**Kick-off: benchtop pneumatic hot press for film discs**

Our customer is a service company that sets up small packing lines and looks after them on site. It needs a benchtop pneumatic hot press that cuts 50 mm discs from thin thermoplastic film. One will stay at each site, and the company's own technicians will repair it there. Plan for 30 a year.

What it must do:
- The ram travels 100 mm at 150 mm/s, pushes down with at least 400 N and carries tools of up to 2.5 kg. Site air is 6 bar through a 6 mm hose.
- The tool works at up to 230 °C and is ready ten minutes after a cold start. The supply is 230 V, at no more than 420 W.
- There is at least 75 mm of clear height for placing film under the raised tool.
- It makes a disc every 6 s for one shift a day. Discs leave without a hand going under the tool.

Where it lives:
- Indoors, dry, 10 to 35 °C.
- Bench space is 800 mm wide, 650 mm deep and 600 mm high, with operator controls and connections included.
- Two people carry it, so 35 kg at most.
- The company's side guard hangs on the right, from two 8 mm holes, one 213 mm above the other. Each hole takes 50 N.

Safety and service:
- Every stroke needs both of the operator's hands, in line with ISO 13851. There is an emergency stop, and protection against overheating that does not rely on the temperature control.
- The tool stays up if the air fails.
- A technician can replace a burnt-out heater at the bench with hand tools.

Cost and making:
- Parts and labour should come to about €3,500.
- The maker is a small machining and sheet-metal shop. There is no money for dies or moulds made for this product, and one fitter assembles each machine.

**Design reasoning**

**What 400 N and 6 bar ask for**

A 25 mm piston gives π/4 × 25² × 0.6 = 295 N, which is too little. A 32 mm piston gives 483 N down and, with a 12 mm rod, 415 N up. A 40 mm one would give 754 N, which only adds danger to fingers. I take 32 mm, and 483 N becomes the load case for the frame.

Lifting is easy. The cylinder's own moving parts weigh about 1 kg, so with a 2.5 kg tool they need some 35 N. At 150 mm/s this mass carries 0.5 × 3.5 × 0.15² = 0.04 J into the end bumpers.

**One column or a bridge**

A bridge on two columns would load the frame evenly. It also needs a second aligned foot, and it closes a side that the film and discs need. A single column behind the tool leaves front and sides open.

The column's centre is 92.5 mm behind the axis, so it bends with 483 × 92.5 = 44.7 Nm. It is 52 × 35 mm aluminium. With the two 11 mm counterbores taken right through, the stress is about 8 MPa, where 6061-T6 endures some 95 MPa in long fatigue. Bending moves the knife less than 0.1 mm sideways. One column is enough.

**Buying the guide**

Making the guides means boring a housing and aligning rods and bushes, 30 times a year. A catalogue guided cylinder, 32 × 100, brings two 16 mm rods 70 mm apart, bumpers, a magnetic piston and a tool plate. It serves the cost aim, and a technician can reorder it. With the ram down, the knife's tip is 180 mm below the body. A side pull of 20 N there bends the two rods about 0.03 mm, so bearing play matters more than stiffness.

**A cut that tolerates a loose frame**

A matched punch and die shears film only with a gap of hundredths of a millimetre. This frame cannot hold that. Guide play (0.26), pilots, dowels and slots (0.29), heat growth (0.06) and bending (0.06) add up to 0.67 mm.

So the punch is a hot knife with 24 teeth, 2.8 mm deep. It pierces and slits, and the die only carries the film. The gap can then be 0.75 mm a side. The knife enters 7 mm, so the tooth roots pass the film by 4.2 mm. Knife and die ring are O1 tool steel; their drawings must still ask for hardening, with a temper above the limiter's 245 °C.

A sprung stainless ring clamps the film first. Its four springs, at about 0.95 N/mm each and pressed 19.8 mm, take 75 N at the bottom. A PTFE ejector with 2 to 4 N behind it sheds the disc. The ring hangs 12 mm lower when the head is up and hides the teeth, so the clear height is 100 − 12 = 88 mm.

**Getting discs out**

At 150 mm/s the two strokes take 1.3 s of the 6 s, but picking discs out by hand would put fingers under the tool. They fall through the die onto a stainless chute and leave to the right. The 60 mm posts under the die plate give the chute 12° of slope. Since tan 12° is 0.21, the discs slide only if their friction on the steel stays below that. Plastics on steel reach 0.2 to 0.4, so an air jet must drive them out.

**230 °C close to an air cylinder**

The steel heater block and knife, with heaters and screws, weigh about 0.7 kg. Heating them by 210 K takes 0.7 × 490 × 210 = 72 kJ, or just under four minutes at 320 W without losses. Two 160 W cartridges leave 68 W for the controls even at 10% over, where two of 200 W would take 440 W by themselves. They sit either side of the ejector, which occupies the axis.

Bolting the block straight to an insulating disc fails, because the glass-cloth phenolic is good for 180 °C. Four steatite spacers and a 3 mm air gap therefore come first, then an 8 mm steel adapter, then 12 mm of phenolic. I estimate 115 °C at the adapter and 65 °C at the tool plate. One dowel on the axis keeps the block centred as it grows.

Bare, the block could be touched from the front and the sides. A folded skirt of 1.2 mm stainless sheet therefore hangs from the insulating disc down to the block's underside. It is 154 mm wide, to pass round the terminal box, and three M4 screws hold its ears on the disc. Its edge stops 9 mm above the die plate, so there it relies on the two-hand control, as the rest of the head does. With the head up, 14 mm stay open between this edge and the clamp ring, and the knife behind them can still burn a finger. A rim on the ring or a sliding edge on the skirt must close this gap; its way round the terminal box has to be worked out. The skirt's sides end 8 mm short of the block's rear and leave 45 mm open to the column, so a hand from the side can still touch the block there. They must run further back.

**Weight and bench space**

The base plate is 400 × 220 × 22 mm. In aluminium it weighs 5.2 kg; in steel it would be 15.2 kg and push the estimated 28 kg past 35. Base, die plate, column and spacer block are all 6061.

With its palm buttons and their cables the machine takes about 705 mm of width. A 300 mm cabinet beside it would make 1,005 mm. Behind the column it fits, on the same frame of profile rails.

**Making thirty a year**

Thick plates and blocks are milled from stock; knife, die ring, posts and pins are turned. The cabinet is 1.5 mm steel sheet, cut by laser, folded and powder coated. Rails are sawn from stock profile. None of this needs a special die or mould.

Dowels carry the alignment from base to cylinder. Each pair enters one reamed hole and one slot, so the distance between dowels may stray 0.5 mm either way. The fitter does not have to align the knife with the die.

**Air and control**

Air passes a hand valve, filter and soft-start exhaust valve on the cabinet's left, then a regulator beside the column's top and a 5/2 spring-return valve behind the column. With its coil off, the head rises. A pilot-operated check valve in the lifting line holds the head when air is lost.

A two-hand relay switches both poles of the valve coil, and a logic relay allows one stroke per press. The stop button cuts heaters and 24 V, which vents the press up to the check valve. A separate limiter opens at 245 °C and needs a hand reset.

**Leads that move with the head**

The heater and probe leads are insulated for 260 °C. Two ties hold them off the column, and they hang in a bow with slack for the stroke down to a clip on the rail. Seven keyed M12 plugs at the cabinet's back let a technician unplug each assembly. Two 6 mm tubes feed the cylinder.

**Assembly and repair**

Rails come first, then the wired cabinet, then the base with column, gussets and posts. The head is built on the cylinder at the bench and goes on as a unit. The die table then slides in under the raised ram, and air parts and leads come last.

To change a heater, the technician takes out the skirt's three screws, lifts the skirt off, opens the terminal box, frees the leads, removes one screw and washer, and slides the heater out to the left.

**Check against the brief**

- Push of 400 N: 483 N at the ram before seal friction, so met only if friction and the regulator's drop take less than 83 N. About 404 N of that remains at the knife after the clamp and ejector springs, and seal friction can take it below 400 N. Both must be measured with 6 bar at the hose; if they fall short, softer clamp springs or a larger bore must follow.
- Stroke of 100 mm: met. Speed of 150 mm/s: to be tested; the flow controls set it. Site hose of 6 mm: met, the inlet has a 6 mm push-in fitting.
- Tools up to 2.5 kg: met; lift is 415 N, and this head weighs about 2.3 kg with its skirt.
- 50 mm discs: the knife is 50 mm; the cut itself is to be tested.
- 230 °C in ten minutes: to be tested. At 10% under, the two cartridges give 288 W, and 72 kJ then takes 250 s before losses.
- 230 V: met. 420 W: met. With the supply's losses and the 160 W cartridges 10% over, it is 320 × 1.1 + 19 = 371 W, which leaves room for the air jet's valve. Cartridges of 200 W would take 400 × 1.1 + 19 = 459 W.
- Clear height of 75 mm: met, 88 mm.
- A disc every 6 s: strokes leave 4.7 s for dwell and handling; to be tested. An eight-hour shift is 4,800 strokes; the life of knife, springs and moving leads is not shown and has to be worked out. Discs out without a hand under the tool: not met. Above a friction of 0.21 they stay on the chute, and light ones may cling to it. The air jet's nozzle, valve and timing have to be worked out and tried.
- Bench space: met as modelled, about 705 × 550 × 525 mm. With the button arms, the stop and cables laid along the arms it is 590 + 80 + 80 = 750 mm wide and some 40 mm deeper, which fits only if the stopping time lets the boxes stay there.
- 35 kg: 28 kg by estimate as modelled, which leaves 7 kg for the parts still missing; to be weighed with them.
- Indoor use at 10 to 35 °C: to be tested at 35 °C with the cabinet closed.
- Guard holes: 8 mm and 213 mm apart, met. At 50 N the tab sees 17 MPa; the sheet behind it is to be tested.
- Both hands for each stroke: not met. The relay asks for both buttons, but their boxes stand loose, 547 mm apart, so nothing enforces their spacing. Stopping time must be measured, and the boxes fixed at a safe distance, before use. Arms on the frame must hold them nearer the operator than the chute's mouth, so that discs can pass, with 550 mm clear between the 40 mm heads, beyond one arm's span. That leaves about 295 − 20 − 75 = 200 mm from button to tool, and bare buttons need 250 mm even with an instant stop, so they must have shrouds; at a hand's 1.6 m/s the press must then stop within 0.125 s.
- Emergency stop: provided, but out of easy reach. Separate overheating protection: not met. It covers a failed controller, but both thermocouple pairs sit in one probe, so a loose probe misleads both. The limiter needs its own probe in the block. Between the rear block screws two probes would stand only some 10 mm apart, which leaves 2 mm between their 8 mm hexagons and no room for a spanner. The second probe's place and its lead's way have to be worked out. The stop is on the cabinet's right side and the mains switch at the back, which is not the handiest place. The stop must move to the outer side of the right palm button, in an earthed box with a mains-rated cable, since it also breaks the heaters' 230 V.
- Tool stays up without air: not met beyond short stops. There is no rod lock, so it creeps down over hours, sinks at once if the tube between check valve and cylinder fails, and must be propped for work beneath it. The cylinder needs a spring-applied rod lock, which adds length and cost. A cylinder with one has to be chosen, and the column and tubes fitted to it.
- Heater change with hand tools: met.
- €3,500: not costed. The bought cylinder, stock profile and folded sheet serve it. Parts and hours must be priced before release, rod lock and other additions included.

One more hazard stays open. At the top of the stroke the tool plate comes within 10 mm of the cylinder body, and its screws within 3.5 mm. That is a pinch point with no guard of its own. A bellows must close the space between cylinder and insulating disc through the whole stroke. It has to fold from 122 to 22 mm, and its fixing under the cylinder and its way round the four stop collars and the skirt's ears have to be worked out, with the skirt's screws still in reach. Bellows and skirt both hold heat in, so the 65 °C at the tool plate must be measured with them fitted, and so must the skirt's outside, which a hand can touch.

**A head that still pinches, sinks and burns**

The model that follows has no air jet, no button arms with shrouds and the stop beside them, no second probe, no rod lock and no bellows, and its skirt is too short at the back and leaves the gap above the clamp ring. All of this holds up its release.

design.py (build123d, millimetres) builds the pieces and their assembly, and ends with product, the parts list, where each made piece names the folder of its shop programs. Its other words: bodies: what moves as one, the first standing still; joins: how the copies of a body hold; joints: a tree, each at 0 in the pose drawn; after: joints that move first; holds_by: the pair that keeps a setting, or hand, or load; stops: copies that meet at the end of a range; followers: pushed along until they touch; springs: their two ends; cables: drawn only; order: each copy with the way it comes from, and how far; show: about six seconds of the product at work; in_place: wound, tied or threaded where it sits; yearly: how many are made in a year; spec: the ratings, loads, sizes and flows of such a product; aside: pushed off its place meanwhile; drives: what moves each axis; tools: tool points with their payload. Part 1 of 3:

FILE: design.py
"""Benchtop pneumatic hot press: a guided cylinder drives a heated, toothed punch through film on a die, and the discs leave by a chute."""
import math
from collections import namedtuple
from itertools import accumulate

from build123d import *


# ---------------------------------------------------------------- holes and turned sections

# face: the way a face looks and its coordinate; at: the holes' other two coordinates, in x, y, z order; along: the way a slot runs
Holes = namedtuple("Holes", "kind face at d depth pitch along", defaults=(0, None, None))
# outside, inside: (diameter, z) from the lower end up
Round = namedtuple("Round", "outside inside", defaults=((),))
Spring = namedtuple("Spring", "outer wire coils free fitted")

WAYS = {"+X": (1, 0, 0), "-X": (-1, 0, 0), "+Y": (0, 1, 0), "-Y": (0, -1, 0), "+Z": (0, 0, 1), "-Z": (0, 0, -1)}
COARSE = {3: 0.5, 4: 0.7, 5: 0.8, 6: 1, 8: 1.25}
CLEAR = {3: 3.4, 4: 4.5, 5: 5.5, 6: 6.6, 8: 9}
CAP_HEAD = {3: 5.5, 4: 7, 5: 8.5, 6: 10, 8: 13}  # ISO 4762
KEY, SMALL_KEY = {3: 2.5, 4: 3, 5: 4, 6: 5, 8: 6}, {3: 2, 4: 2.5, 5: 3, 6: 4}
BUTTON_HEAD = {3: 5.7, 4: 7.6, 5: 9.5, 6: 10.5}  # ISO 7380
SUNK_HEAD = 2.24  # ISO 10642, times the thread
G18, G18_PITCH, G14, G14_PITCH = 9.728, 0.907, 13.157, 1.337  # ISO 228 pipe threads
LEAD_IN, DRILL_POINT, PILOT_PLAY, DOWEL_PLAY = 0.4, 0.3, 0.06, 0.03
DOWEL, DOWEL_L, DOWEL_DEEP = 5, 12, 6.5
DOWEL_SLOT_L = 6  # 5 H8 wide: it clocks the piece, and lets the dowels' distance stray 0.5 either way
EDGE_BREAK, CORNER_R = 0.4, 1  # rims and corners of the milled blocks
CLINCH_HOLE, SMALL_CLINCH_HOLE = 5.4, 4.2  # for M4 and M3 clinch nuts
UP, DOWN = (Align.CENTER, Align.CENTER, Align.MIN), (Align.CENTER, Align.CENTER, Align.MAX)


def corners(a, b):
    return [(-a, -b), (a, -b), (a, b), (-a, b)]


def circle_of(radius, start, count=4):
    turns = [math.radians(start + 360 * k / count) for k in range(count)]
    return [(radius * math.cos(turn), radius * math.sin(turn)) for turn in turns]


def mouths(holes):
    way, level = holes.face
    k = "XYZ".index(way[1])
    return [Vector(*p[:k], level, *p[k:]) for p in holes.at]


def seats(holes, sink=0):
    """A place in each hole, so far below its mouth, with z pointing out of the face."""
    out = Vector(WAYS[holes.face[0]])
    return [Plane(p - out * sink, z_dir=out).location for p in mouths(holes)]


def pitch_of(holes):
    return holes.pitch or COARSE[holes.d]


def pilot(holes):
    """Diameter and full depth of the drill that goes before tap or reamer."""
    if holes.kind.startswith("tap"):
        return round(holes.d - pitch_of(holes) + 0.01, 1), holes.depth + 2.5 * pitch_of(holes)
    if holes.kind.startswith("ream"):
        return round(holes.d - (0.1 if holes.d < 6 else 0.2), 1), holes.depth + 1
    return holes.d, holes.depth


def hole_and_slot(face, at, along):
    """Takes the two dowels that stand in the mating piece: a reamed hole, and a slot that points at it."""
    return [Holes("ream", face, at[:1], DOWEL, DOWEL_DEEP), Holes("slot", face, at[1:], DOWEL, DOWEL_DEEP, along=along)]


def slot_outline(slot, wider=0):
    with BuildSketch(Plane(mouths(slot)[0], x_dir=WAYS[slot.along], z_dir=WAYS[slot.face[0]])) as outline:
        SlotOverall(DOWEL_SLOT_L + 2 * wider, slot.d + 2 * wider)
    return outline.sketch


def drill(*patterns):
    """Cuts hole patterns into the part that is being built."""
    for holes in patterns:
        if holes.kind == "slot":
            extrude(slot_outline(holes), -holes.depth, mode=Mode.SUBTRACT)
            extrude(slot_outline(holes, LEAD_IN), -LEAD_IN, taper=45, mode=Mode.SUBTRACT)
            continue
        with Locations(*seats(holes)):
            if holes.kind == "countersink":
                Cone(holes.d / 8, holes.d / 2, 3 * holes.d / 8, align=DOWN, mode=Mode.SUBTRACT)
            else:
                Cylinder(holes.d / 2, holes.depth, align=DOWN, mode=Mode.SUBTRACT)
            if holes.kind in ("ream", "ream through", "seat", "chamfered counterbore"):
                Cone(holes.d / 2, holes.d / 2 + LEAD_IN, LEAD_IN, align=DOWN, mode=Mode.SUBTRACT)
        if holes.kind in ("tap", "ream", "blind"):
            d, depth = pilot(holes)
            with Locations(*seats(holes, depth)):
                Cylinder(d / 2, depth, align=UP, mode=Mode.SUBTRACT)
                Cone(0, d / 2, DRILL_POINT * d, align=DOWN, mode=Mode.SUBTRACT)


def stepped(*steps, edge=LEAD_IN, bore=False):
    """The outline of a shaft or bore from steps (diameter, upper z), with its open edges chamfered."""
    out, way, low = [], -1 if bore else 1, 0
    for k, (d, high) in enumerate(steps):
        open_below = k == 0 or way * (d - steps[k - 1][0]) > 3 * edge
        open_above = k == len(steps) - 1 or way * (d - steps[k + 1][0]) > 3 * edge
        out += [(d - 2 * way * edge, low), (d, low + edge)] if open_below else [(d, low)]
        out += [(d, high - edge), (d - 2 * way * edge, high)] if open_above else [(d, high)]
        low = high
    return out


def half_section(shape):
    inside = shape.inside or [(0, shape.outside[0][1]), (0, shape.outside[-1][1])]
    with BuildSketch(Plane.XZ) as section:
        Polygon(*[(d / 2, z) for d, z in [*shape.outside, *inside[::-1]]], align=None)
    return section.sketch


def bent_section(plane, t, *middle_line):
    """Sheet of thickness t along its middle line, with an inside radius of t at each square corner."""
    points = [Vector(p) for p in middle_line]
    legs = [(b - a).normalized() * t / 2 for a, b in zip(points, points[1:])]
    sides = [Vector(v.Y, -v.X) for v in (legs[0], *[a + b for a, b in zip(legs, legs[1:])], legs[-1])]
    with BuildSketch(plane) as section:
        Polygon(*[p + s for p, s in zip(points, sides)], *[p - s for p, s in zip(points, sides)][::-1], align=None)
        for corner, a, b in zip(points[1:], legs, legs[1:]):
            fillet(section.vertices().sort_by_distance(corner + b - a)[0], t)
            fillet(section.vertices().sort_by_distance(corner + a - b)[0], 2 * t)
    return section.sketch


def block(x, y, z, mode=Mode.ADD):
    """A box between three pairs of coordinates."""
    with Locations((x[0], y[0], z[0])):
        Box(x[1] - x[0], y[1] - y[0], z[1] - z[0], align=Align.MIN, mode=mode)


def break_edges(blank, axis):
    """Rounds a block's four corners along the axis, and chamfers its two rims."""
    fillet(blank.edges().filter_by(axis), CORNER_R)
    chamfer(blank.faces().filter_by(axis).edges(), EDGE_BREAK)


# ---------------------------------------------------------------- sizes: the ram's axis is x = y = 0

# Base frame of slot 6 profile
RAIL, RAIL_X, RAIL_CORE, RAIL_CORNER = 25, 170, 4.2, 1.5
SLOT_LIP, SLOT_DEEP = 1.8, 7.5
LIP_R = 0.5
SLOT = [(3.1, 0), (3.1, SLOT_LIP), (6.5, SLOT_LIP), (6.5, 4.2), (3.2, SLOT_DEEP)]  # half width, depth
RAIL_VOID = [(7.5, 3.2), (4.2, 6.5), (4.2, RAIL / 2 - SLOT_LIP)]
BASE_W, BASE_FRONT, BASE_REAR, BASE_T = 400, -90, 130, 22
BASE_TOP = RAIL + BASE_T
SIDE_RAIL_L, CROSS_RAIL_L = 430, 2 * (RAIL_X - RAIL)
CROSS_Y = (BASE_FRONT + RAIL / 2, 236, 323)  # the rear two carry the cabinet
CROSS_AT = [(0, y - BASE_FRONT) for y in CROSS_Y]
RAIL_HEADS = Holes("counterbore", ("+X", RAIL), CROSS_AT, 9, SLOT_DEEP)
RAIL_HOLES = [RAIL_HEADS, Holes("through", ("+X", RAIL), CROSS_AT, CLEAR[5], 2 * RAIL)]
CROSS_RAIL_HOLES = [Holes("tap through", face, [(0, 0)], 5, 16) for face in (("-Z", 0), ("+Z", CROSS_RAIL_L))]

# Die table
POST_D, POST_H, SPIGOT_D, SPIGOT_H, POST_AT = 22, 60, 12, 3, corners(116, 52)
POST_L = POST_H + 2 * SPIGOT_H
POST = Round(stepped((SPIGOT_D - PILOT_PLAY, SPIGOT_H), (POST_D, SPIGOT_H + POST_H), (SPIGOT_D - PILOT_PLAY, POST_L)))
POST_HOLES = [Holes("tap", face, [(0, 0)], 6, 16) for face in (("-Z", 0), ("+Z", POST_L))]
TABLE_W, TABLE_D, TABLE_T, TABLE_Z = 270, 144, 16, BASE_TOP + POST_H
# The punch is a toothed knife, as on a cup sealer: it pierces and slits, and the die only carries the film
# The gap outlasts the guides' play 0.26, pilots, dowels and their slots 0.29, heat growth 0.06 and the column's bending 0.06
PUNCH_D, PUNCH_GAP = 50, 0.75
DIE_D, DIE_T, DIE_SUNK, DIE_BORE, DIE_LAND = 110, 10, 8, PUNCH_D + 2 * PUNCH_GAP, 3
DIE_PILOT, DIE_RIM, DIE_RAMP = DIE_D - PILOT_PLAY, DIE_SUNK - 0.5, 15  # its seat centres it; the ramp starts under the table's face and lifts the film
DIE_FACE = DIE_PILOT - 2 * (DIE_T - DIE_RIM) / math.tan(math.radians(DIE_RAMP))
DIE_Z = TABLE_Z + TABLE_T - DIE_SUNK
DIE_TOP, DIE_AT = DIE_Z + DIE_T, circle_of(39, 0)
DIE = Round([(DIE_PILOT - 2 * LEAD_IN, 0), (DIE_PILOT, LEAD_IN), (DIE_PILOT, DIE_RIM), (DIE_FACE, DIE_T)], [(DIE_BORE + 3, 0), (DIE_BORE, DIE_T - DIE_LAND), (DIE_BORE, DIE_T)])
DIE_HEADS = Holes("counterbore", ("+Z", DIE_T), DIE_AT, 8, 4.5)
DIE_HOLES = [DIE_HEADS, Holes("through", ("+Z", DIE_T), DIE_AT, CLEAR[4], DIE_T)]
CHUTE_T, CHUTE_W, CHUTE_WALL, CHUTE_L, CHUTE_R, CHUTE_BACK, CHUTE_SLOPE, CHUTE_SKEW = 1.21, 62, 15, 250, 5, 32, 12, 4
CHUTE_RUN = CHUTE_BACK + BASE_W / 2 / math.cos(math.radians(CHUTE_SKEW)) + CHUTE_W / 2 * math.tan(math.radians(CHUTE_SKEW))  # to where it lies on the base plate's edge
CHUTE_Z = BASE_TOP + CHUTE_RUN * math.tan(math.radians(CHUTE_SLOPE))
CHUTE = Rot(Z=CHUTE_SKEW) * Pos(-CHUTE_BACK, 0, CHUTE_Z)  # underside of the floor at its upper end
CHUTE_PLANE = Plane.XY.rotated((0, CHUTE_SLOPE, 0))
EAR_X, EAR_L, EAR_W, EAR_TOP = 80, 36, 16, TABLE_Z - CHUTE_Z  # two ears are screwed under the die plate
EAR_Y, CHUTE_GAP = CHUTE_W / 2 + 9, 0.5
EAR_HOLES = Holes("through", ("-Z", EAR_TOP - CHUTE_T), [(EAR_X + EAR_L / 2, s * EAR_Y) for s in (-1, 1)], CLEAR[4], CHUTE_T)
TABLE_HEADS = Holes("chamfered counterbore", ("+Z", TABLE_T), POST_AT, 11, 6.5)
TABLE_HOLES = [
    TABLE_HEADS, Holes("through", ("+Z", TABLE_T), POST_AT, CLEAR[6], TABLE_T),
    Holes("seat", ("+Z", TABLE_T), [(0, 0)], DIE_D, DIE_SUNK),
    Holes("window", ("+Z", TABLE_T - DIE_SUNK), [(0, 0)], DIE_BORE + 4.5, TABLE_T - DIE_SUNK),
    Holes("tap through", ("+Z", TABLE_T - DIE_SUNK), DIE_AT, 4, TABLE_T - DIE_SUNK),
    Holes("seat", ("-Z", 0), POST_AT, SPIGOT_D, SPIGOT_H + 0.5),
    Holes("tap", ("-Z", 0), [tuple((CHUTE * Pos(p)).position)[:2] for p in EAR_HOLES.at], 4, 9)]

# Column, with its gussets and the spacer block that carries the cylinder
COLUMN_W, COLUMN_FRONT, COLUMN_T, COLUMN_H = 52, 75, 35, 421
COLUMN_REAR, COLUMN_Y = COLUMN_FRONT + COLUMN_T, COLUMN_FRONT + COLUMN_T / 2
COLUMN_FOOT_AT, COLUMN_DOWEL_AT = [(-12, COLUMN_Y), (12, COLUMN_Y)], [(0, COLUMN_Y - 10), (0, COLUMN_Y + 10)]
GUSSET_T, GUSSET_H, GUSSET_Y = 12, 56, (66, 116)
GUSSET_OUTLINE = [(54, 0), (126, 0), (126, 24), (COLUMN_REAR, GUSSET_H), (COLUMN_FRONT, GUSSET_H), (54, 18)]
GUSSET_SIDE = Holes("through", ("+X", GUSSET_T / 2), [(COLUMN_Y - 9, 42), (COLUMN_Y + 9, 42)], CLEAR[6], GUSSET_T)
GUSSET_HOLES = [GUSSET_SIDE, Holes("tap", ("-Z", 0), [(0, y) for y in GUSSET_Y], 6, 13)]
GUSSET_X = (COLUMN_W + GUSSET_T) / 2
BASE_SCREW_AT = [(s * (RAIL_X + RAIL / 2), y) for s in (-1, 1) for y in (BASE_FRONT + 16, BASE_REAR - 30)]
BASE_HEADS = Holes("chamfered counterbore", ("+Z", BASE_T), BASE_SCREW_AT, 10, 2)
BASE_M6_HEADS = Holes("chamfered counterbore", ("-Z", 0), POST_AT + [(s * GUSSET_X, y) for s in (-1, 1) for y in GUSSET_Y], 11, 7)
BASE_M8_HEADS = Holes("chamfered counterbore", ("-Z", 0), COLUMN_FOOT_AT, 15, 9)
COLUMN_DOWELS = Holes("ream", ("-Z", 0), COLUMN_DOWEL_AT, DOWEL, DOWEL_DEEP)
BASE_EARTH = Holes("tap", ("+Z", BASE_T), [(-70, BASE_REAR - 16)], 4, 9)
BASE_HOLES = [
    BASE_HEADS, BASE_M6_HEADS, BASE_M8_HEADS, BASE_EARTH, Holes("seat", ("+Z", BASE_T), POST_AT, SPIGOT_D, SPIGOT_H + 0.5),
    *hole_and_slot(("+Z", BASE_T), COLUMN_DOWEL_AT, "+Y"),
    *[Holes("through", ("+Z", BASE_T), heads.at, CLEAR[m], BASE_T) for heads, m in ((BASE_HEADS, 5), (BASE_M6_HEADS, 6), (BASE_M8_HEADS, 8))]]

# Guided cylinder, bought as a unit
BORE, STROKE, BAR = 32, 100, 6
BODY_W, BODY_D, BODY_H, BODY_Z = 100, 48, 148, 298
GUIDE_X, GUIDE_D, ROD_D, ROD_PLAY = 35, 16, 12, 0.05
GUIDE_AT, GUIDE_WAY, BUSH_L = [(-GUIDE_X, 0), (GUIDE_X, 0)], 17.2, 46
COVER_D, COVER_SUNK, PISTON_Z, PISTON_T = 35, 4, 24, 12
SWITCH_X, SWITCH_SLOT, SWITCH_L = 6, (3.6, 1, 5.2, 4.5), 28  # slot: mouth, lip, width, depth
SWITCH_Y = -BODY_D / 2 + (SWITCH_SLOT[1] + SWITCH_SLOT[3]) / 2
SWITCH_SCREW = Holes("tap through", ("-Y", -BODY_D / 2 - SWITCH_Y), [(0, -10)], 2, SWITCH_SLOT[3], 0.4)  # jacks the switch against the lips
SWITCH_AT = [(x, SWITCH_Y, BODY_Z + PISTON_Z + PISTON_T / 2 + z) for x, z in ((-SWITCH_X, STROKE), (SWITCH_X, 0))]
FRONT_GROOVE, SIDE_GROOVE, GROOVE_DEEP = (-43, -33), (0, 12), 2.5
PORT_Y, PORT_Z, PORT_DEEP, SPARE_X = -14, (13, 123), 7.5, 30.5
BODY_SCREW_AT = [(s * 20.5, z) for s in (-1, 1) for z in (20, 67)]
BODY_DOWEL_AT = [(-20.5, 43.5), (20.5, 43.5)]
BODY_HEADS = Holes("counterbore", ("-Y", -BODY_D / 2), BODY_SCREW_AT, 9.5, 6)
BODY_DOWELS = Holes("ream", ("+Y", BODY_D / 2), BODY_DOWEL_AT, DOWEL, DOWEL_DEEP)
PORTS = Holes("tap", ("+X", BODY_W / 2), [(PORT_Y, z) for z in PORT_Z], G18, PORT_DEEP, G18_PITCH)
SPARE_PORTS = Holes("tap", ("-Y", -BODY_D / 2), [(SPARE_X, PORT_Z[0]), (SPARE_X, 136)], G18, 9.5, G18_PITCH)
BODY_HOLES = [
    BODY_HEADS, Holes("through", ("-Y", -BODY_D / 2), BODY_SCREW_AT, CLEAR[5], BODY_D), BODY_DOWELS, PORTS, SPARE_PORTS,
    *[Holes("seat", face, [(0, 0)], COVER_D, COVER_SUNK) for face in (("-Z", 0), ("+Z", BODY_H))],
    Holes("through", ("-Z", 0), [(0, 0)], ROD_D, PISTON_Z), Holes("through", ("-Z", PISTON_Z), [(0, 0)], BORE, PISTON_T + STROKE),
    Holes("through", ("-Z", 0), GUIDE_AT, GUIDE_D, BUSH_L), Holes("through", ("+Z", BODY_H), GUIDE_AT, GUIDE_WAY, BODY_H - BUSH_L)]

# Head, from the punch upward
PUNCH_T, PUNCH_SPIGOT, BLOCK_H, ADAPTER_T, DISC_T, PLATE_T = 14, 20, 21, 8, 12, 12
PUNCH_ENTRY = 7  # the teeth's roots pass the film by 4.2, where the frame's sizes stray 1.8 at most
HEAD_AIR = 3  # with this gap, the ceramic spacers and the disc, a block at 230 C leaves the adapter at 115 C and the tool plate at 65 C
PUNCH_Z = DIE_TOP - PUNCH_ENTRY
BLOCK_Z = PUNCH_Z + PUNCH_T
ADAPTER_Z = BLOCK_Z + BLOCK_H + HEAD_AIR
DISC_Z = ADAPTER_Z + ADAPTER_T
PLATE_Z = DISC_Z + DISC_T
GUIDE_ROD_L, PISTON_ROD_L = (BODY_Z + z - PLATE_Z - PLATE_T for z in (BODY_H - STROKE, PISTON_Z))
HEAD_SPACER = (12, 6.4, 10)  # outside, bore, length
PUNCH_L, PUNCH_HOLLOW, PUNCH_WALL, PUNCH_LAND, PUNCH_AT = PUNCH_T + SPIGOT_H, 10, 1.5, 0.3, [(-16, 0), (16, 0)]
TEETH, TOOTH_H, BEVEL, GULLET_INSET = 24, 2.8, 30, 2  # each gullet is a cone inside the rim, so the edge is bevelled from point to root
BEVEL_SLOPE = math.tan(math.radians(BEVEL))
GULLET_RING, GULLET_DEEP = PUNCH_D / 2 - GULLET_INSET, TOOTH_H + GULLET_INSET / BEVEL_SLOPE
# The film pushes the ejector back until it is cut; then 2 to 4 N shed the disc
EJECTOR_D, EJECTOR_WAY, EJECTOR_TIP, EJECTOR_NOSE, EJECTOR_HEAD, EJECTOR_HEAD_T, EJECTOR_PROUD, EJECTOR_TRAVEL = 9.4, 10, 5, 2.5, 11.6, 2, 2.5, 6.5
EJECTOR_Z, EJECTOR_L = PUNCH_Z - EJECTOR_PROUD, EJECTOR_PROUD + PUNCH_L + EJECTOR_HEAD_T
EJECTOR = Round([(EJECTOR_TIP, 0), (EJECTOR_D, EJECTOR_NOSE), *stepped((EJECTOR_D, EJECTOR_L - EJECTOR_HEAD_T), (EJECTOR_HEAD, EJECTOR_L), edge=0.2)[2:]])
EJECTOR_BORE = Holes("counterbore", ("+Z", EJECTOR_L), [(0, 0)], 7, 14)
EJECTOR_WELL = Holes("counterbore", ("-Z", SPIGOT_H), [(0, 0)], 12.5, EJECTOR_HEAD_T + EJECTOR_TRAVEL)
EJECTOR_SEAT = EJECTOR_Z + EJECTOR_L - EJECTOR_BORE.depth
EJECTOR_SPRING = Spring(outer=6.5, wire=0.5, coils=9, free=28, fitted=EJECTOR_BORE.depth + EJECTOR_TRAVEL)
PUNCH = Round([(PUNCH_D, 0), *stepped((PUNCH_D, PUNCH_T), (PUNCH_SPIGOT - 0.04, PUNCH_L))[2:]],
              [(PUNCH_D - 2 * PUNCH_LAND, 0), *[(PUNCH_D - 2 * PUNCH_WALL, z) for z in ((PUNCH_WALL - PUNCH_LAND) / BEVEL_SLOPE, PUNCH_HOLLOW - 1)],
               (PUNCH_D - 2 * PUNCH_WALL - 2, PUNCH_HOLLOW), (EJECTOR_WAY, PUNCH_HOLLOW), (EJECTOR_WAY, PUNCH_L)])
PUNCH_HOLES = Holes("through", ("-Z", PUNCH_HOLLOW), PUNCH_AT, CLEAR[5], PUNCH_T - PUNCH_HOLLOW)
BLOCK_D, BLOCK_FLAT = 76, 32
HEATER_D, HEATER_L, HEATER_Y, HEATER_Z = 10, 60, 13, 11
HEATER_LEAD, HEATER_LEAD_PITCH = 2, 4  # over the glass sleeve, and apart at the heater's end
BLOCK_AT, PIN_AT, HEAD_AT, HEAD_DOWEL_AT = corners(14, 27), circle_of(48, 45), corners(43, 15), [(-18, 0), (18, 0)]
HEATER_BORES = Holes("ream through", ("-X", -BLOCK_FLAT), [(-HEATER_Y, HEATER_Z), (HEATER_Y, HEATER_Z)], HEATER_D, 2 * BLOCK_FLAT)
RETAINER, RETAINER_HOLE = (20, 5.3, 1.2), Holes("tap", ("-X", -BLOCK_FLAT), [(0, HEATER_Z)], 5, 8)  # one washer keeps both heaters, which slide out to the left
PROBE_HOLE = Holes("tap", ("+Y", BLOCK_D / 2), [(0, HEATER_Z)], 6, 11)
SPACER_WELLS = Holes("counterbore", ("+Z", BLOCK_H), BLOCK_AT, HEAD_SPACER[0] + 0.5, HEAD_SPACER[2] - HEAD_AIR)
BLOCK_HEADS = Holes("counterbore", ("-Z", 0), BLOCK_AT, 11, 6.5)
# One dowel on the axis keeps the block centred as it grows, and its lower end locates the ejector's spring
BLOCK_DOWEL, BLOCK_DOWEL_L, BLOCK_DOWEL_SUNK = Holes("ream through", ("-Z", SPIGOT_H + 0.5), [(0, 0)], DOWEL, BLOCK_H - SPIGOT_H), 20, 11.5
BLOCK_DOWEL_MOUTH = Holes("countersink", ("+Z", BLOCK_H), BLOCK_DOWEL.at, DOWEL + 2 * LEAD_IN)
BLOCK_HOLES = [HEATER_BORES, RETAINER_HOLE, PROBE_HOLE, SPACER_WELLS, BLOCK_HEADS, BLOCK_DOWEL, EJECTOR_WELL, Holes("through", ("+Z", BLOCK_H), BLOCK_AT, CLEAR[6], BLOCK_H),
               Holes("seat", ("-Z", 0), [(0, 0)], PUNCH_SPIGOT, SPIGOT_H + 0.5), Holes("tap", ("-Z", 0), PUNCH_AT, 5, 10)]

# The heaters' terminal box hangs from the adapter, 6 clear of the block
CASE_X, CASE_W, CASE_H, CASE_R, CASE_LID_T = (38, 70), 56, BLOCK_H + HEAD_AIR, 1.5, 1.52
POCKET_X, POCKET_W, POCKET_H, POCKET_R = 43, 35, 20, 5
PORCELAIN_SIZE, PORCELAIN_SEAT, POLE_PITCH, POLE_Z, TAG_T = (19, 18, 14), 6, 11, 6, 0.8
LEAD_BUSH_D, LEAD_BUSH_HOLE, LEAD_BUSH_X = 7, 7.6, HEATER_L - BLOCK_FLAT + 0.5
LEAD_BUSH_BORE, FUNNEL_D, FUNNEL_L = 5, 7, 8  # the funnel gathers the heater's two leads
LEAD_BUSH_L = POCKET_X + 0.5 - LEAD_BUSH_X
LEAD_BUSH_FLOAT = 1.5  # its shoulder stands off the box, so that it gives way to a heater that is long or hot
LEAD_BUSH = Round(stepped((HEATER_D - 0.4, CASE_X[0] - LEAD_BUSH_FLOAT - LEAD_BUSH_X), (LEAD_BUSH_D, LEAD_BUSH_L), edge=0.3),
                  [(FUNNEL_D, 0), (LEAD_BUSH_BORE, FUNNEL_L), *stepped((LEAD_BUSH_BORE, LEAD_BUSH_L), edge=0.3, bore=True)[2:]])
CASE_HEADS = Holes("counterbore", ("-Z", 0), [(POCKET_X, s * 23.5) for s in (-1, 1)], 6.5, 6)
CASE_LID_TAPS = Holes("tap", ("+X", CASE_X[1]), [(y, CASE_H / 2 + z) for y, z in corners(23.5, 8.5)], 3, 7.5)
CASE_LID_HOLES = Holes("through", ("+X", CASE_X[1] + CASE_LID_T), CASE_LID_TAPS.at, CLEAR[3], CASE_LID_T)
EARTH_WELL = Holes("counterbore", ("+X", CASE_X[1]), [(-21.5, CASE_H / 2)], 10, 10)
CASE_EARTH = Holes("tap", ("+X", CASE_X[1]), EARTH_WELL.at, 4, EARTH_WELL.depth + 8)
PORCELAIN_HOLE = Holes("tap through", ("-X", CASE_X[0]), [(0, CASE_H / 2)], 3, POCKET_X - CASE_X[0])
CASE_GLAND, GLAND_ENTRY = Holes("tap through", ("+Y", CASE_W / 2), [(53, CASE_H / 2)], 10, (CASE_W - POCKET_W) / 2, 1), 6
CASE_HOLES = [CASE_HEADS, CASE_LID_TAPS, EARTH_WELL, CASE_EARTH, PORCELAIN_HOLE, CASE_GLAND, Holes("through", ("-Z", 0), CASE_HEADS.at, CLEAR[3], CASE_H),
              Holes("through", ("-X", CASE_X[0]), HEATER_BORES.at, LEAD_BUSH_HOLE, PORCELAIN_HOLE.depth)]

# Adapter, insulating disc and stripper
ADAPTER_D, DISC_D, PLATE_W, PLATE_D, PLATE_R = 112, 145, 100, 44, 3
HEAD_CHAMFER = 1
# A sheet skirt screens the hot block at the front and sides; its three ears lie on the disc
SKIRT_T, SKIRT_X, SKIRT_Y, SKIRT_AT = 1.21, 77, (-76, 30), [(-62, 0), (0, -62), (62, 0)]
SKIRT_LOW, SKIRT_EAR_W, SKIRT_EAR_TIP = BLOCK_Z - DISC_Z, 20, 53  # from the disc's underside; ears' width, and their tips' distance from the axis
SKIRT_HOLES = Holes("through", ("+Z", DISC_T + SKIRT_T), SKIRT_AT, CLEAR[4], SKIRT_T)
DISC, ADAPTER = Round(stepped((DISC_D, DISC_T), edge=HEAD_CHAMFER)), Round(stepped((ADAPTER_D, ADAPTER_T), edge=HEAD_CHAMFER))
STRIPPER_D, STRIPPER_T, PIN_D, COLLAR_D, COLLAR_T = 112, 4.76, 8, 14, 6
STRIPPER_DROP = 12  # it holds the film before ejector and teeth touch it, and hides both while the head is up
PIN_Z, COLLAR_Z = DIE_TOP + STRIPPER_T, DISC_Z + STRIPPER_DROP
PIN_L, STRIPPER_RISE = COLLAR_Z - PIN_Z, BLOCK_Z - PIN_Z
STRIPPER_SPRING = Spring(outer=11.5, wire=1, coils=8, free=46, fitted=ADAPTER_Z - PIN_Z)
ADAPTER_HEADS = Holes("counterbore", ("-Z", 0), HEAD_AT, 11, 3.5)  # the screws go in from below, where a straight driver has room
ADAPTER_HOLES = [ADAPTER_HEADS, *[Holes(kind, ("+Z", ADAPTER_T), at, d, ADAPTER_T) for kind, at, d in (
    ("through", HEAD_AT, CLEAR[6]), ("tap through", BLOCK_AT, 6), ("tap through", CASE_HEADS.at, 3),
    ("ream through", PIN_AT, PIN_D + 0.5), ("ream through", HEAD_DOWEL_AT, DOWEL), ("ream through", BLOCK_DOWEL.at, DOWEL + DOWEL_PLAY))]]
DISC_HOLES = [Holes("through", ("+Z", DISC_T), at, d, DISC_T) for at, d in ((HEAD_AT, CLEAR[6]), (HEAD_DOWEL_AT, CLEAR[5]))] + [
    Holes("window", ("+Z", DISC_T), PIN_AT, COLLAR_D + 2, DISC_T), Holes("tap through", ("+Z", DISC_T), SKIRT_AT, 4, DISC_T)]
PLATE_BOLTS = Holes("through", ("+Z", PLATE_T), HEAD_AT, CLEAR[6], PLATE_T)
ROD_HEADS, ROD_TAP = Holes("counterbore", ("-Z", 0), [*GUIDE_AT, (0, 0)], 11, 6.5), Holes("tap", ("-Z", 0), [(0, 0)], 6, 13)
PLATE_HOLES = [PLATE_BOLTS, ROD_HEADS, PLATE_BOLTS._replace(at=ROD_HEADS.at), Holes("ream", ("-Z", 0), HEAD_DOWEL_AT, DOWEL + DOWEL_PLAY, DOWEL_DEEP)]
STRIPPER_HEADS = Holes("countersink", ("-Z", 0), PIN_AT, 4 * SUNK_HEAD + 0.4)
STRIPPER_HOLES = [Holes("through", ("-Z", 0), PIN_AT, CLEAR[4], STRIPPER_T), STRIPPER_HEADS]
PIN = Round(stepped((PIN_D, PIN_L), edge=0.3))
PIN_HOLES = [Holes("tap", face, [(0, 0)], 4, 10) for face in (("-Z", 0), ("+Z", PIN_L))]
COLLAR = Round(stepped((COLLAR_D, COLLAR_T), edge=0.6))
COLLAR_HOLES = [Holes("through", ("+Z", COLLAR_T), [(0, 0)], CLEAR[4], COLLAR_T), Holes("countersink", ("+Z", COLLAR_T), [(0, 0)], 4 * SUNK_HEAD)]

# Air parts
TUBE_D, TUBE_BORE, TUBE_IN, ELBOW_REACH, ELBOW_H, THROTTLE_H = 6, 4, 12, 21, 14.5, 18
FITTING_L, PILOT_H, PILOT_D, PILOT_BORE, PILOT_IN = 20, 30, 4, 2.5, 10  # the pilot tube opens the check valve while the head is driven down
VALVE_L, VALVE_H, VALVE_W, VALVE_X, VALVE_Z = 67, 35, 22, 5.5, 320
VALVE_PILOT, VALVE_COIL, COIL_RECESS, OUTLET_PITCH = 14, 29, (20, 5, 1), 22.5
COIL_X = (VALVE_L / 2 + VALVE_PILOT, VALVE_L / 2 + VALVE_PILOT + VALVE_COIL)
COIL_LEAD = (COIL_X[1] + 7, VALVE_H / 2 + 19, VALVE_W / 2)
VALVE_FIXING = Holes("through", ("-Z", 0), [(-11, -13), (11, -13)], 4.3, VALVE_W)
VALVE_OUTLETS = Holes("tap through", ("+Y", VALVE_H / 2), [(s * OUTLET_PITCH / 2, VALVE_W / 2) for s in (1, -1)], G14, 10, G14_PITCH)
VALVE_SUPPLY = Holes("tap through", ("-Y", -VALVE_H / 2), [(0, VALVE_W / 2)], G14, 10, G14_PITCH)
VALVE_EXHAUSTS = Holes("tap through", ("-Y", -VALVE_H / 2), [(-19.5, VALVE_W / 2), (19.5, VALVE_W / 2)], G18, 10, G18_PITCH)
REGULATOR_AT, REGULATOR_W, REGULATOR_NECK, REGULATOR_PORT = (46, 38, 454), 26, 20, -15
REGULATOR_IN = Holes("tap through", ("-X", -REGULATOR_W / 2), [(0, REGULATOR_PORT)], G18, PORT_DEEP, G18_PITCH)
REGULATOR_OUT = REGULATOR_IN._replace(face=("+Y", REGULATOR_W / 2))
# Filter and exhaust valve are one unit on the cabinet's left side, far from the head; the air runs toward -y
ENTRY_AT, ENTRY_OFF, ENTRY_W, ENTRY_LINK, EXHAUST_L, EXHAUST_H, EXHAUST_COIL, ENTRY_EAR, ENTRY_EAR_T = (300, 315), 25, 40, 20, 50, 50, 32, 42, 3
ENTRY_IN = Holes("tap through", ("+Y", ENTRY_LINK / 2 + ENTRY_W), [(0, 0)], G18, PORT_DEEP, G18_PITCH)
ENTRY_OUT = ENTRY_IN._replace(face=("-Y", -ENTRY_LINK / 2 - EXHAUST_L))
EXHAUST_Y = -(ENTRY_LINK + EXHAUST_L) / 2
ENTRY_EXHAUST = ENTRY_IN._replace(face=("-Z", -EXHAUST_H / 2), at=[(0, EXHAUST_Y)])
ENTRY_FIXING = Holes("through", ("-X", ENTRY_OFF - ENTRY_EAR_T), [(0, s * (ENTRY_EAR - 8)) for s in (-1, 1)], CLEAR[4], ENTRY_EAR_T)
DUMP_L = 42
DUMP_INLET = Holes("tap through", ("+Z", DUMP_L), [(0, 0)], G18, PORT_DEEP, G18_PITCH)
BRACKET_T, BRACKET_Y, BRACKET_LOW, BRACKET_LOBE, BRACKET_CROP = 2.66, (50, 92), 408, 15, 25
BRACKET_HOLES = Holes("through", ("+X", COLUMN_W / 2 + BRACKET_T), [(BRACKET_Y[1] - 8, z) for z in (418, 442)], CLEAR[5], BRACKET_T)
BRACKET_BEND = COLUMN_W / 2 + 2 * BRACKET_T
BRACKET_SHELF = [(BRACKET_BEND, REGULATOR_AT[1] - BRACKET_LOBE), *[(REGULATOR_AT[0] + BRACKET_LOBE, REGULATOR_AT[1] + s * BRACKET_LOBE) for s in (-1, 1)],
                 (BRACKET_BEND + 10, BRACKET_Y[1]), (BRACKET_BEND, BRACKET_Y[1])]
BRACKET_EYE = Holes("through", ("-Z", REGULATOR_AT[2]), [REGULATOR_AT[:2]], REGULATOR_NECK + 0.5, BRACKET_T)
HUB_W, HUB_T, HUB_L, HUB_Z, HUB_PITCH = 30, 18, 66, 190, 24  # distributor behind the column
HUB_HOLES = Holes("through", ("+Y", HUB_T), [(-10, 0), (10, 0)], CLEAR[4], HUB_T)

# Cable clips
BAND_W, BAND_T, BAND_GRIP, WASHER_T = 10, 1.2, 2.6, 0.8
BAND_REACH = {3: 9.5, 8: 12}  # by the bundle's diameter: from its axis to the screw
TIE_BUNDLE, TIE_W, TIE_T, TIE_HEAD = 8, 2.5, 1, (5, 4.7, 3.6)
TIE_AT, TIE_SKEW, TIE_PITCH = (48, 80, 8), 12, 12  # from the heater block: two ties bind the probe's lead to the heaters' and keep it off the column
SWITCH_CLIP_HOLE = Holes("tap", ("-X", -COLUMN_W / 2), [(COLUMN_Y, 345)], 4, 10)
COLUMN_CLIP_HOLE = Holes("tap", ("+Y", COLUMN_REAR), [(-BAND_REACH[8], 60)], 4, 10)

SPACER_H, SPACER_PITCH = 85, 40
SPACER_AT = [(s * 11, 23 + k * SPACER_PITCH) for k in range(3) for s in (-1, 1)]  # the column's top pair stays empty
SPACER_DOWELS = Holes("ream", ("+Y", COLUMN_FRONT), [(0, 10), (0, 75)], DOWEL, DOWEL_DEEP)
SPACER_HOLES = [SPACER_DOWELS, Holes("tap", ("+Y", COLUMN_FRONT), SPACER_AT[:4], 6, 15), Holes("tap", ("-Y", BODY_D / 2), BODY_SCREW_AT, 5, 11),
                *hole_and_slot(("-Y", BODY_D / 2), BODY_DOWEL_AT, "+X")]
COLUMN_HEADS = Holes("chamfered counterbore", ("+Y", COLUMN_REAR), [(x, z + BODY_Z - BASE_TOP) for x, z in SPACER_AT], 11, 7)
COLUMN_SIDES = [Holes("tap", face, GUSSET_SIDE.at, 6, 16) for face in (("-X", -COLUMN_W / 2), ("+X", COLUMN_W / 2))]
COLUMN_HOLES = [
    COLUMN_HEADS, Holes("through", ("+Y", COLUMN_REAR), COLUMN_HEADS.at, CLEAR[6], COLUMN_T), *COLUMN_SIDES, SWITCH_CLIP_HOLE, COLUMN_CLIP_HOLE,
    *hole_and_slot(("-Y", COLUMN_FRONT), [(x, z + BODY_Z - BASE_TOP) for x, z in SPACER_DOWELS.at], "+Z"),
    Holes("tap", ("+Y", COLUMN_REAR), [(VALVE_X + x, VALVE_Z + y - BASE_TOP) for x, y in VALVE_FIXING.at] + [(x, HUB_Z - BASE_TOP) for x, _ in HUB_HOLES.at], 4, 10),
    Holes("tap", ("+X", COLUMN_W / 2), [(y, z - BASE_TOP) for y, z in BRACKET_HOLES.at], 5, 13),
    Holes("tap", ("-Z", 0), COLUMN_FOOT_AT, 8, 20), COLUMN_DOWELS]

# Cabinet
SHEET, SEAM, CAB_X, CAB_Y, CAB_H, CAB_FLANGE = 1.52, 0.2, (-119, 181), (222, 337), 500, 18
CAB_MID = sum(CAB_X) / 2
HOOD_GAP = 0.4  # each side, for the powder on hood and chassis and the scatter of their bends
CHASSIS_X, CHASSIS_FRONT = (CAB_X[0] + SHEET + HOOD_GAP, CAB_X[1] - SHEET - HOOD_GAP), CAB_Y[0] + SHEET + SEAM
FLANGE_Y, FLANGE_Z = (CAB_Y[0] + 6, CAB_Y[1] - 6), (CAB_FLANGE + 4, CAB_H - CAB_FLANGE - 4)
HOOD_AT = [(240, 10), (320, 10), (CAB_Y[1] - 10, 180), (CAB_Y[1] - 10, 356)]
HOOD_FIXING = [Holes("through", face, HOOD_AT, 5, SHEET) for face in (("-X", CAB_X[0]), ("+X", CAB_X[1]))]
VENT, VENT_AT = (50, 4), [(275, z + 10 * k) for z in (100, 420) for k in range(5)]  # in the left side
OPENING, OPENING_Z, DOOR_Z, DOOR_LIP, DOOR_Y = (250, 290), 182, (12, 355), 10, CAB_Y[0] - SHEET
DOOR_FIXING = Holes("through", ("-Y", DOOR_Y), [(x, z) for x in (CAB_X[0] + 12, CAB_X[1] - 12) for z in (40, 160, 280)], 5, SHEET)
DOOR_NUTS = DOOR_FIXING._replace(face=("+Y", CAB_Y[0] + SHEET), d=CLINCH_HOLE)
TAB_L, TAB_H, TAB_T, TAB_R, TAB_X, TAB_Z = 81, 46, 3.04, 6, 140, (90, 303)
TAB_HOLE = Holes("through", ("+Z", TAB_T), [(65, 26)], 8, TAB_T)
# Panel instruments, in cut-outs to IEC 61554
Instrument = namedtuple("Instrument", "at bezel cut deep window window_y key key_y key_pitch rows")
PID = Instrument(at=(114, 429), bezel=96, cut=92, deep=80, window=(76, 52), window_y=15, key=(14, 12), key_y=-28, key_pitch=21, rows=10)
DWELL = Instrument(at=(-80, 429), bezel=48, cut=45, deep=65, window=(38, 22), window_y=8, key=(7, 7), key_y=-13, key_pitch=10, rows=5)
BEZEL_T, PANEL_PLAY, SCREW_PITCH = 11, 0.6, 7.6
HATCH_W, HATCH_H, HATCH_AT, HATCH_OPENING = 290, 124, (CAB_MID, 429), (270, 90)  # in the back, over the instruments' terminals
HATCH_FIXING = Holes("through", ("+Y", CAB_Y[1] + SHEET), [(HATCH_AT[0] + x, HATCH_AT[1] + z) for x, z in corners(100, 54)], 5, SHEET)
HATCH_NUTS = HATCH_FIXING._replace(face=("-Y", CAB_Y[1] - SHEET), d=CLINCH_HOLE)
ENTRY_NUTS = Holes("through", ("+X", CAB_X[0] + SHEET), [(ENTRY_AT[0], ENTRY_AT[1] + z) for _, z in ENTRY_FIXING.at], CLINCH_HOLE, SHEET)
STOP_HOLE = Holes("through", ("+X", CAB_X[1]), [(270, 250)], 22.3, SHEET)  # IEC 60947-5-1
INLET_CUT, INLET_AT, INLET_DEEP = (47.5, 27.5), (-60, 32), 24  # C14 inlet with switch and fuses
INLET_T, INLET_PITCH, INLET_LUG = 3, 40, 5  # its flange is screwed to the back
INLET_FIXING = Holes("through", ("+Z", INLET_T), [(0, s * INLET_PITCH / 2) for s in (-1, 1)], CLEAR[3], INLET_T)
INLET_NUTS = Holes("through", ("-Y", CAB_Y[1] - SHEET), [(INLET_AT[0], INLET_AT[1] + z) for _, z in INLET_FIXING.at], SMALL_CLINCH_HOLE, SHEET)
SOCKET_THREAD, SOCKET_TAIL, SOCKET_Z, PLUG_END = 16, 8, 28, 44
SOCKET_HOLES = Holes("through", ("+Y", CAB_Y[1]), [(150 - 28 * k, SOCKET_Z) for k in range(7)], SOCKET_THREAD + 0.3, SHEET)
STANDOFF_D, STANDOFF_H, TOOTHED_T = 7.1, 6, 0.5
CHASSIS_STUD, HOOD_STUD, DOOR_STUD, OUTER_STUD, HATCH_STUD = (Holes("through", face, [at], 4, SHEET) for face, at in (  # earth studs, one wire on each
    (("-Z", 0), (-40, 272)), (("-X", CAB_X[0]), (272, 70)), (("-Y", DOOR_Y), (-70, 90)), (("-Y", CAB_Y[1] - SHEET), (-96, 58)), (HATCH_FIXING.face, HATCH_AT)))
BOARD_T, BOARD_X, BOARD_Z = 3.04, (CAB_MID - 110, CAB_MID + 110), (70, 310)
BOARD_Y = CAB_Y[1] - STANDOFF_H - BOARD_T
BOARD_FIXING = Holes("through", ("-Y", BOARD_Y), [(CAB_MID + x, sum(BOARD_Z) / 2 + z) for x, z in corners(100, 110)], CLEAR[4], BOARD_T)
DIN_AT, DIN_L, DIN_W, DIN_H = (-74, 255), 210, 35, 7.5  # rail to EN 60715
MODULE_L, LIMITER_W, SAFETY_W, LOGIC_W, TERMINAL_W, TERMINAL_L = 90, 22.5, 17.5, 72, 6.2, 64
SUPPLY_AT, SUPPLY_PITCH, SINK_AT, SINK_W, SINK_H, SINK_FOOT, SSR_PITCH = (-30, 125), 39, (90, 125), 72, 30, 3, 47.6
SUPPLY_TAPS = Holes("tap through", ("-Z", 0), [(0, s * SUPPLY_PITCH / 2) for s in (-1, 1)], 3, 3)  # its maker lets a screw enter 2 mm at most
SUPPLY_FIXING = Holes("through", ("+Y", BOARD_Y + BOARD_T), [(SUPPLY_AT[0], SUPPLY_AT[1] + z) for _, z in SUPPLY_TAPS.at], CLEAR[3], BOARD_T)
SSR_TAPS = Holes("tap through", ("+Z", SINK_H), [(0, s * SSR_PITCH / 2) for s in (-1, 1)], 4, 8)
SINK_FIXING = Holes("through", ("+Z", SINK_FOOT), [(-30, 0), (30, 0)], CLEAR[4], SINK_FOOT)
DIN_FIXING = Holes("through", ("-Y", -1), [(0, 10), (0, DIN_L - 10)], CLEAR[4], 1)
BOARD_NUT_AT = [(SINK_AT[0] + x, SINK_AT[1]) for x, _ in SINK_FIXING.at] + [(DIN_AT[0] + x, DIN_AT[1]) for _, x in DIN_FIXING.at]
BOARD_NUTS = Holes("through", ("+Y", BOARD_Y + BOARD_T), BOARD_NUT_AT, CLINCH_HOLE, BOARD_T)
CHASSIS_NUTS = [Holes("through", face, HOOD_AT, CLINCH_HOLE, SHEET) for face in (("+X", CHASSIS_X[0] + SHEET), ("-X", CHASSIS_X[1] - SHEET))]
CHASSIS_STANDOFFS = Holes("through", ("-Y", CAB_Y[1] - SHEET), BOARD_FIXING.at, STANDOFF_D, SHEET)
FOOT_L, FOOT_W, FOOT_T, FOOT_X = 35, 20, 4.76, RAIL_X - RAIL / 2  # four plates hold the floor down beside its flanges
CHASSIS_FIXING = Holes("through", ("+Z", SHEET), [(x, y) for x in (FOOT_X, 2 * CAB_MID - FOOT_X) for y in CROSS_Y[1:]], CLEAR[5], SHEET)
CHASSIS_HOLES = [*CHASSIS_NUTS, HATCH_NUTS, INLET_NUTS, CHASSIS_STANDOFFS, CHASSIS_FIXING, CHASSIS_STUD, OUTER_STUD, SOCKET_HOLES]

# Palm button stations
BOX_W, BOX_D, BOX_H, LID_H, BOX_WALL, BOX_R = 80, 92, 45, 17, 3, 8
BOX_PANEL = (60, 41, 16)  # shallow recess in the front: width, height, corner
BOX_TAPS = Holes("tap through", ("+Z", BOX_H), corners(BOX_W / 2 - 7.5, BOX_D / 2 - 7.5), 4, 12)
BOX_GLAND = Holes("tap through", ("+Y", BOX_D / 2), [(0, 22)], 12, BOX_WALL, 1.5)
LID_HEADS = Holes("counterbore", ("+Z", LID_H), BOX_TAPS.at, 8, 4.5)
MUSHROOM, BUTTON_COLLAR, BUTTON_COLLAR_H, BUTTON_NECK, BUTTON_NECK_L, BUTTON_TRAVEL, CONTACTS_L = 40, 31, 17, 22, 11, 5, 40

# ---------------------------------------------------------------- places

BASE, ON_BASE, TABLE, BODY, BLOCK, CABINET = (Pos(0, 0, z) for z in (RAIL, BASE_TOP, TABLE_Z, BODY_Z, BLOCK_Z, RAIL))
SIDE_RAILS = [Plane((s * RAIL_X, BASE_FRONT, RAIL / 2), x_dir=(s, 0, 0), z_dir=(0, 1, 0)).location for s in (-1, 1)]
CAPS = [SIDE_RAILS[1] * Pos(RAIL / 2, 0, 0) * Rot(X=180), *[rail * Pos(s * RAIL / 2, 0, SIDE_RAIL_L) for rail in SIDE_RAILS for s in (-1, 1)]]
VALVE = Pos(VALVE_X, COLUMN_REAR + VALVE_W, VALVE_Z) * Rot(X=90)
VALVE_Y = COLUMN_REAR + VALVE_W / 2
PILOT_TEE, PILOT_CHECK = (Pos(VALVE_X + x, VALVE_Y, VALVE_Z + VALVE_H / 2) * Rot(Z=turn) for (x, _), turn in zip(VALVE_OUTLETS.at, (50, 95)))
VALVE_ELBOW = Pos(VALVE_X, VALVE_Y, VALVE_Z - VALVE_H / 2) * Rot(Z=50) * Rot(X=180)
THROTTLES = [BODY * Pos(BODY_W / 2, PORT_Y, z) * Rot(Y=90) * Rot(Z=90 - droop) for z, droop in zip(PORT_Z, (20, 12))]
REGULATOR = Pos(REGULATOR_AT)
REGULATOR_ELBOW = REGULATOR * Plane(mouths(REGULATOR_OUT)[0], x_dir=(0, 0, -1), z_dir=(0, 1, 0)).location
ENTRY = CABINET * Pos(CAB_X[0] - ENTRY_OFF, *ENTRY_AT)
SUPPLY_FITTINGS = [ENTRY * seats(ENTRY_OUT)[0], REGULATOR * seats(REGULATOR_IN)[0]]
DUMP_VALVE = ENTRY * seats(ENTRY_IN)[0]
AIR_INLET = DUMP_VALVE * Pos(0, 0, DUMP_L)
HUB = Pos(0, COLUMN_REAR, HUB_Z)
CLIP_SIZES = (3, 8, 8)
CLIP_SEATS = [ON_BASE * Plane(mouths(SWITCH_CLIP_HOLE)[0], x_dir=(0, 1, 0), z_dir=(-1, 0, 0)).location,
              ON_BASE * Plane(mouths(COLUMN_CLIP_HOLE)[0], x_dir=(-1, 0, 0), z_dir=(0, 1, 0)).location,
              Plane((RAIL_X + RAIL, 308, RAIL / 2), x_dir=(0, 0, -1), z_dir=(1, 0, 0)).location]
SWITCH_CLIP, COLUMN_CLIP, HEAD_CLIP = (seat * Pos(-BAND_REACH[d], 0, 0) for d, seat in zip(CLIP_SIZES, CLIP_SEATS))
SOCKETS = [CABINET * at for at in seats(SOCKET_HOLES)]  # heater, probe, right button, left button, column's switches, solenoid valve, exhaust valve
CONTROLLER, TIMER = (CABINET * Pos(x, CAB_Y[0], z) * Rot(X=90) for x, z in (PID.at, DWELL.at))
STOP = CABINET * Pos(mouths(STOP_HOLE)[0]) * Rot(Y=90)
INLET = CABINET * Pos(INLET_AT[0], CAB_Y[1], INLET_AT[1]) * Rot(X=-90)
SUPPLY, SINK = (CABINET * Pos(x, BOARD_Y, z) * Rot(90, 0, 180) for x, z in (SUPPLY_AT, SINK_AT))
SSR = SINK * Pos(0, 0, SINK_H)
DIN = CABINET * Pos(DIN_AT[0], BOARD_Y, DIN_AT[1]) * Rot(Y=90)
RAIL_ROW = [DIN * Pos(0, -DIN_H, x) for x in accumulate([18, *[TERMINAL_W] * 5, LIMITER_W, *[TERMINAL_W] * 4, SAFETY_W, LOGIC_W])]
LEFT_STOP, LIVE, NEUTRAL, PE_A, PE_B, LIMITER, PLUS_A, PLUS_B, MINUS_A, MINUS_B, SAFETY, LOGIC, RIGHT_STOP = RAIL_ROW

STUDS = [CABINET * Pos(mouths(stud)[0]) * turn for stud, turn in (
    (CHASSIS_STUD, Rot(Z=180)), (HOOD_STUD, Rot(0, 90, 90)), (DOOR_STUD, Rot(-90, 0, 90)), (OUTER_STUD, Rot(-90, 0, 180)), (HATCH_STUD, Rot(90, 0, 180)))]
EARTH_POINTS = [*[stud * Pos(0, 0, SHEET) for stud in STUDS], BLOCK * Pos(mouths(EARTH_WELL)[0]) * Rot(0, 90, 90) * Pos(0, 0, -EARTH_WELL.depth),
                BASE * Pos(mouths(BASE_EARTH)[0]) * Rot(Z=110)]
EARTH_TAGS = [point * Pos(0, 0, TOOTHED_T) for point in EARTH_POINTS]  # each between two toothed washers, on bare metal
EARTH_TOPS = [tag * Pos(0, 0, TAG_T + TOOTHED_T) for tag in EARTH_TAGS]
CHASSIS_TAG, HOOD_TAG, DOOR_TAG, OUTER_TAG, HATCH_TAG, HEAD_TAG, BASE_TAG = EARTH_TAGS
HEATERS, LEAD_BUSHES = ([BLOCK * Pos(x, y, z) * Rot(Y=90) for y, z in HEATER_BORES.at] for x in (-BLOCK_FLAT, LEAD_BUSH_X))
PORCELAIN = BLOCK * Pos(POCKET_X, 0, CASE_H / 2) * Rot(Y=90)
HEAD_GLAND, PROBE = BLOCK * seats(CASE_GLAND)[0], BLOCK * seats(PROBE_HOLE)[0]
TIES = [BLOCK * Pos(TIE_AT) * Rot(Z=TIE_SKEW) * Pos(0, k * TIE_PITCH, 0) for k in range(2)]
BOXES = [Pos(293, -19, 0) * Rot(Z=9), Pos(-254, -6, 0) * Rot(Z=3)]  # they stand loose on the bench
LIDS = [box * Pos(0, 0, BOX_H) for box in BOXES]
BUTTONS = [lid * Pos(0, 0, LID_H + 1) for lid in LIDS]
CONTACTS = [lid * Pos(0, 0, LID_H - BOX_WALL) for lid in LIDS]
BOX_GLANDS = [box * seats(BOX_GLAND)[0] for box in BOXES]

# Each tube: the mouth that it leaves, its way, and the mouth that it enters; x points out of a mouth
ELBOW_MOUTH, THROTTLE_MOUTH, FITTING_MOUTH = Pos(ELBOW_REACH, 0, ELBOW_H), Pos(ELBOW_REACH, 0, THROTTLE_H), Pos(0, 0, FITTING_L) * Rot(Y=-90)
DOWN_TUBE = (THROTTLES[1] * THROTTLE_MOUTH, [(96, 70, 412), (124, 112, 405), (126, 150, 385), (96, 172, 366), (58, 164, 355)], PILOT_TEE * ELBOW_MOUTH)
UP_TUBE = (THROTTLES[0] * THROTTLE_MOUTH, [(85, 55, 281), (99, 82, 260), (102, 112, 229), (74, 135, 206), (29, 152, 219), (-9, 168, 257), (-17, 176, 300), (-12, 168, 338)],
           PILOT_CHECK * ELBOW_MOUTH)
FEED_TUBE = (REGULATOR_ELBOW * ELBOW_MOUTH, [(44, 76, 396), (36, 108, 391), (0, 144, 387), (-28, 176, 352), (-32, 188, 298), (-22, 191, 255), (5, 190, 216), (40, 181, 201),
                                             (63, 166, 223), (52, 155, 262)], VALVE_ELBOW * ELBOW_MOUTH)
SUPPLY_TUBE = (SUPPLY_FITTINGS[0] * FITTING_MOUTH, [(-140, 160, 352), (-120, 95, 392), (-65, 47, 430)], SUPPLY_FITTINGS[1] * FITTING_MOUTH)


# ---------------------------------------------------------------- frame and die table

def rail_section(cells):
    slot = [(w, RAIL / 2 - deep) for w, deep in SLOT]
    slot = [(-w, y) for w, y in slot] + slot[::-1]
    centres = [(k - (cells - 1) / 2) * RAIL for k in range(cells)]
    with BuildSketch() as section:
        outside = RectangleRounded(cells * RAIL, RAIL, RAIL_CORNER).wire()
        with Locations(*[Pos(x, 0) * Rot(Z=turn) for x in centres for turn in (0, 180)], Pos(centres[0], 0) * Rot(Z=90), Pos(centres[-1], 0) * Rot(Z=-90)):
            slots = Polygon(*slot, align=None, mode=Mode.SUBTRACT)
        fillet([lip for lip in section.vertices() if outside.distance_to(lip) + slots.distance_to(lip) < LIP_R], LIP_R)
        with Locations(*[(x, 0) for x in centres]):
            Circle(RAIL_CORE / 2, mode=Mode.SUBTRACT)
        if cells == 2:
            side = [(x, -y) for x, y in RAIL_VOID[::-1]] + RAIL_VOID
            Polygon(*side, *[(-x, -y) for x, y in side], align=None, mode=Mode.SUBTRACT)
    return section.sketch


def make_side_rail():
    with BuildPart() as rail:
        extrude(rail_section(2), SIDE_RAIL_L)
        drill(*RAIL_HOLES)
    return rail.part


def make_cross_rail():
    with BuildPart() as rail:
        extrude(rail_section(1), CROSS_RAIL_L)
        drill(*CROSS_RAIL_HOLES)
    return rail.part


def make_base_plate():
    with BuildPart() as plate:
        block((-BASE_W / 2, BASE_W / 2), (BASE_FRONT, BASE_REAR), (0, BASE_T))
        break_edges(plate, Axis.Z)
        drill(*BASE_HOLES)
    return plate.part


def make_post():
    with BuildPart() as post:
        revolve(half_section(POST), Axis.Z)
        drill(*POST_HOLES)
    return post.part


def make_die_plate():
    with BuildPart() as plate:
        Box(TABLE_W, TABLE_D, TABLE_T, align=UP)
        break_edges(plate, Axis.Z)
        drill(*TABLE_HOLES)
    return plate.part


def make_die_ring():
    with BuildPart() as ring:
        revolve(half_section(DIE), Axis.Z)
        drill(*DIE_HOLES)
    return ring.part


def make_chute():
    side, half = (CHUTE_W - CHUTE_T) / 2, CHUTE_T / 2
    ear_root = -EAR_X * math.tan(math.radians(CHUTE_SLOPE)) + 5
    with BuildPart() as chute:
        across = Plane((0, 0, 0), x_dir=(0, 1, 0), z_dir=CHUTE_PLANE.x_dir)
        extrude(bent_section(across, CHUTE_T, (-side, CHUTE_WALL), (-side, half), (side, half), (side, CHUTE_WALL)), CHUTE_L, dir=CHUTE_PLANE.x_dir)
        fillet(chute.edges().filter_by(Axis.Y).group_by(Axis.X)[-1], CHUTE_R)
        split(bisect_by=Plane.XY.offset(EAR_TOP - CHUTE_GAP), keep=Keep.BOTTOM)
        for s in (-1, 1):
            ear = bent_section(Plane.YZ.offset(EAR_X), CHUTE_T, (s * side, ear_root), (s * side, EAR_TOP - half), (s * (CHUTE_W / 2 + EAR_W), EAR_TOP - half))
            extrude(ear, EAR_L, dir=(1, 0, 0))
        drill(EAR_HOLES)
    return chute.part


def make_column():
    with BuildPart() as column:
        block((-COLUMN_W / 2, COLUMN_W / 2), (COLUMN_FRONT, COLUMN_REAR), (0, COLUMN_H))
        break_edges(column, Axis.Y)
        drill(*COLUMN_HOLES)
    return column.part


def gusset_outline():
    with BuildSketch(Plane.YZ) as outline:
        Polygon(*GUSSET_OUTLINE, align=None)
    return outline.sketch


def make_gusset():
    with BuildPart() as gusset:
        extrude(gusset_outline(), GUSSET_T / 2, both=True)
        drill(*GUSSET_HOLES)
    return gusset.part
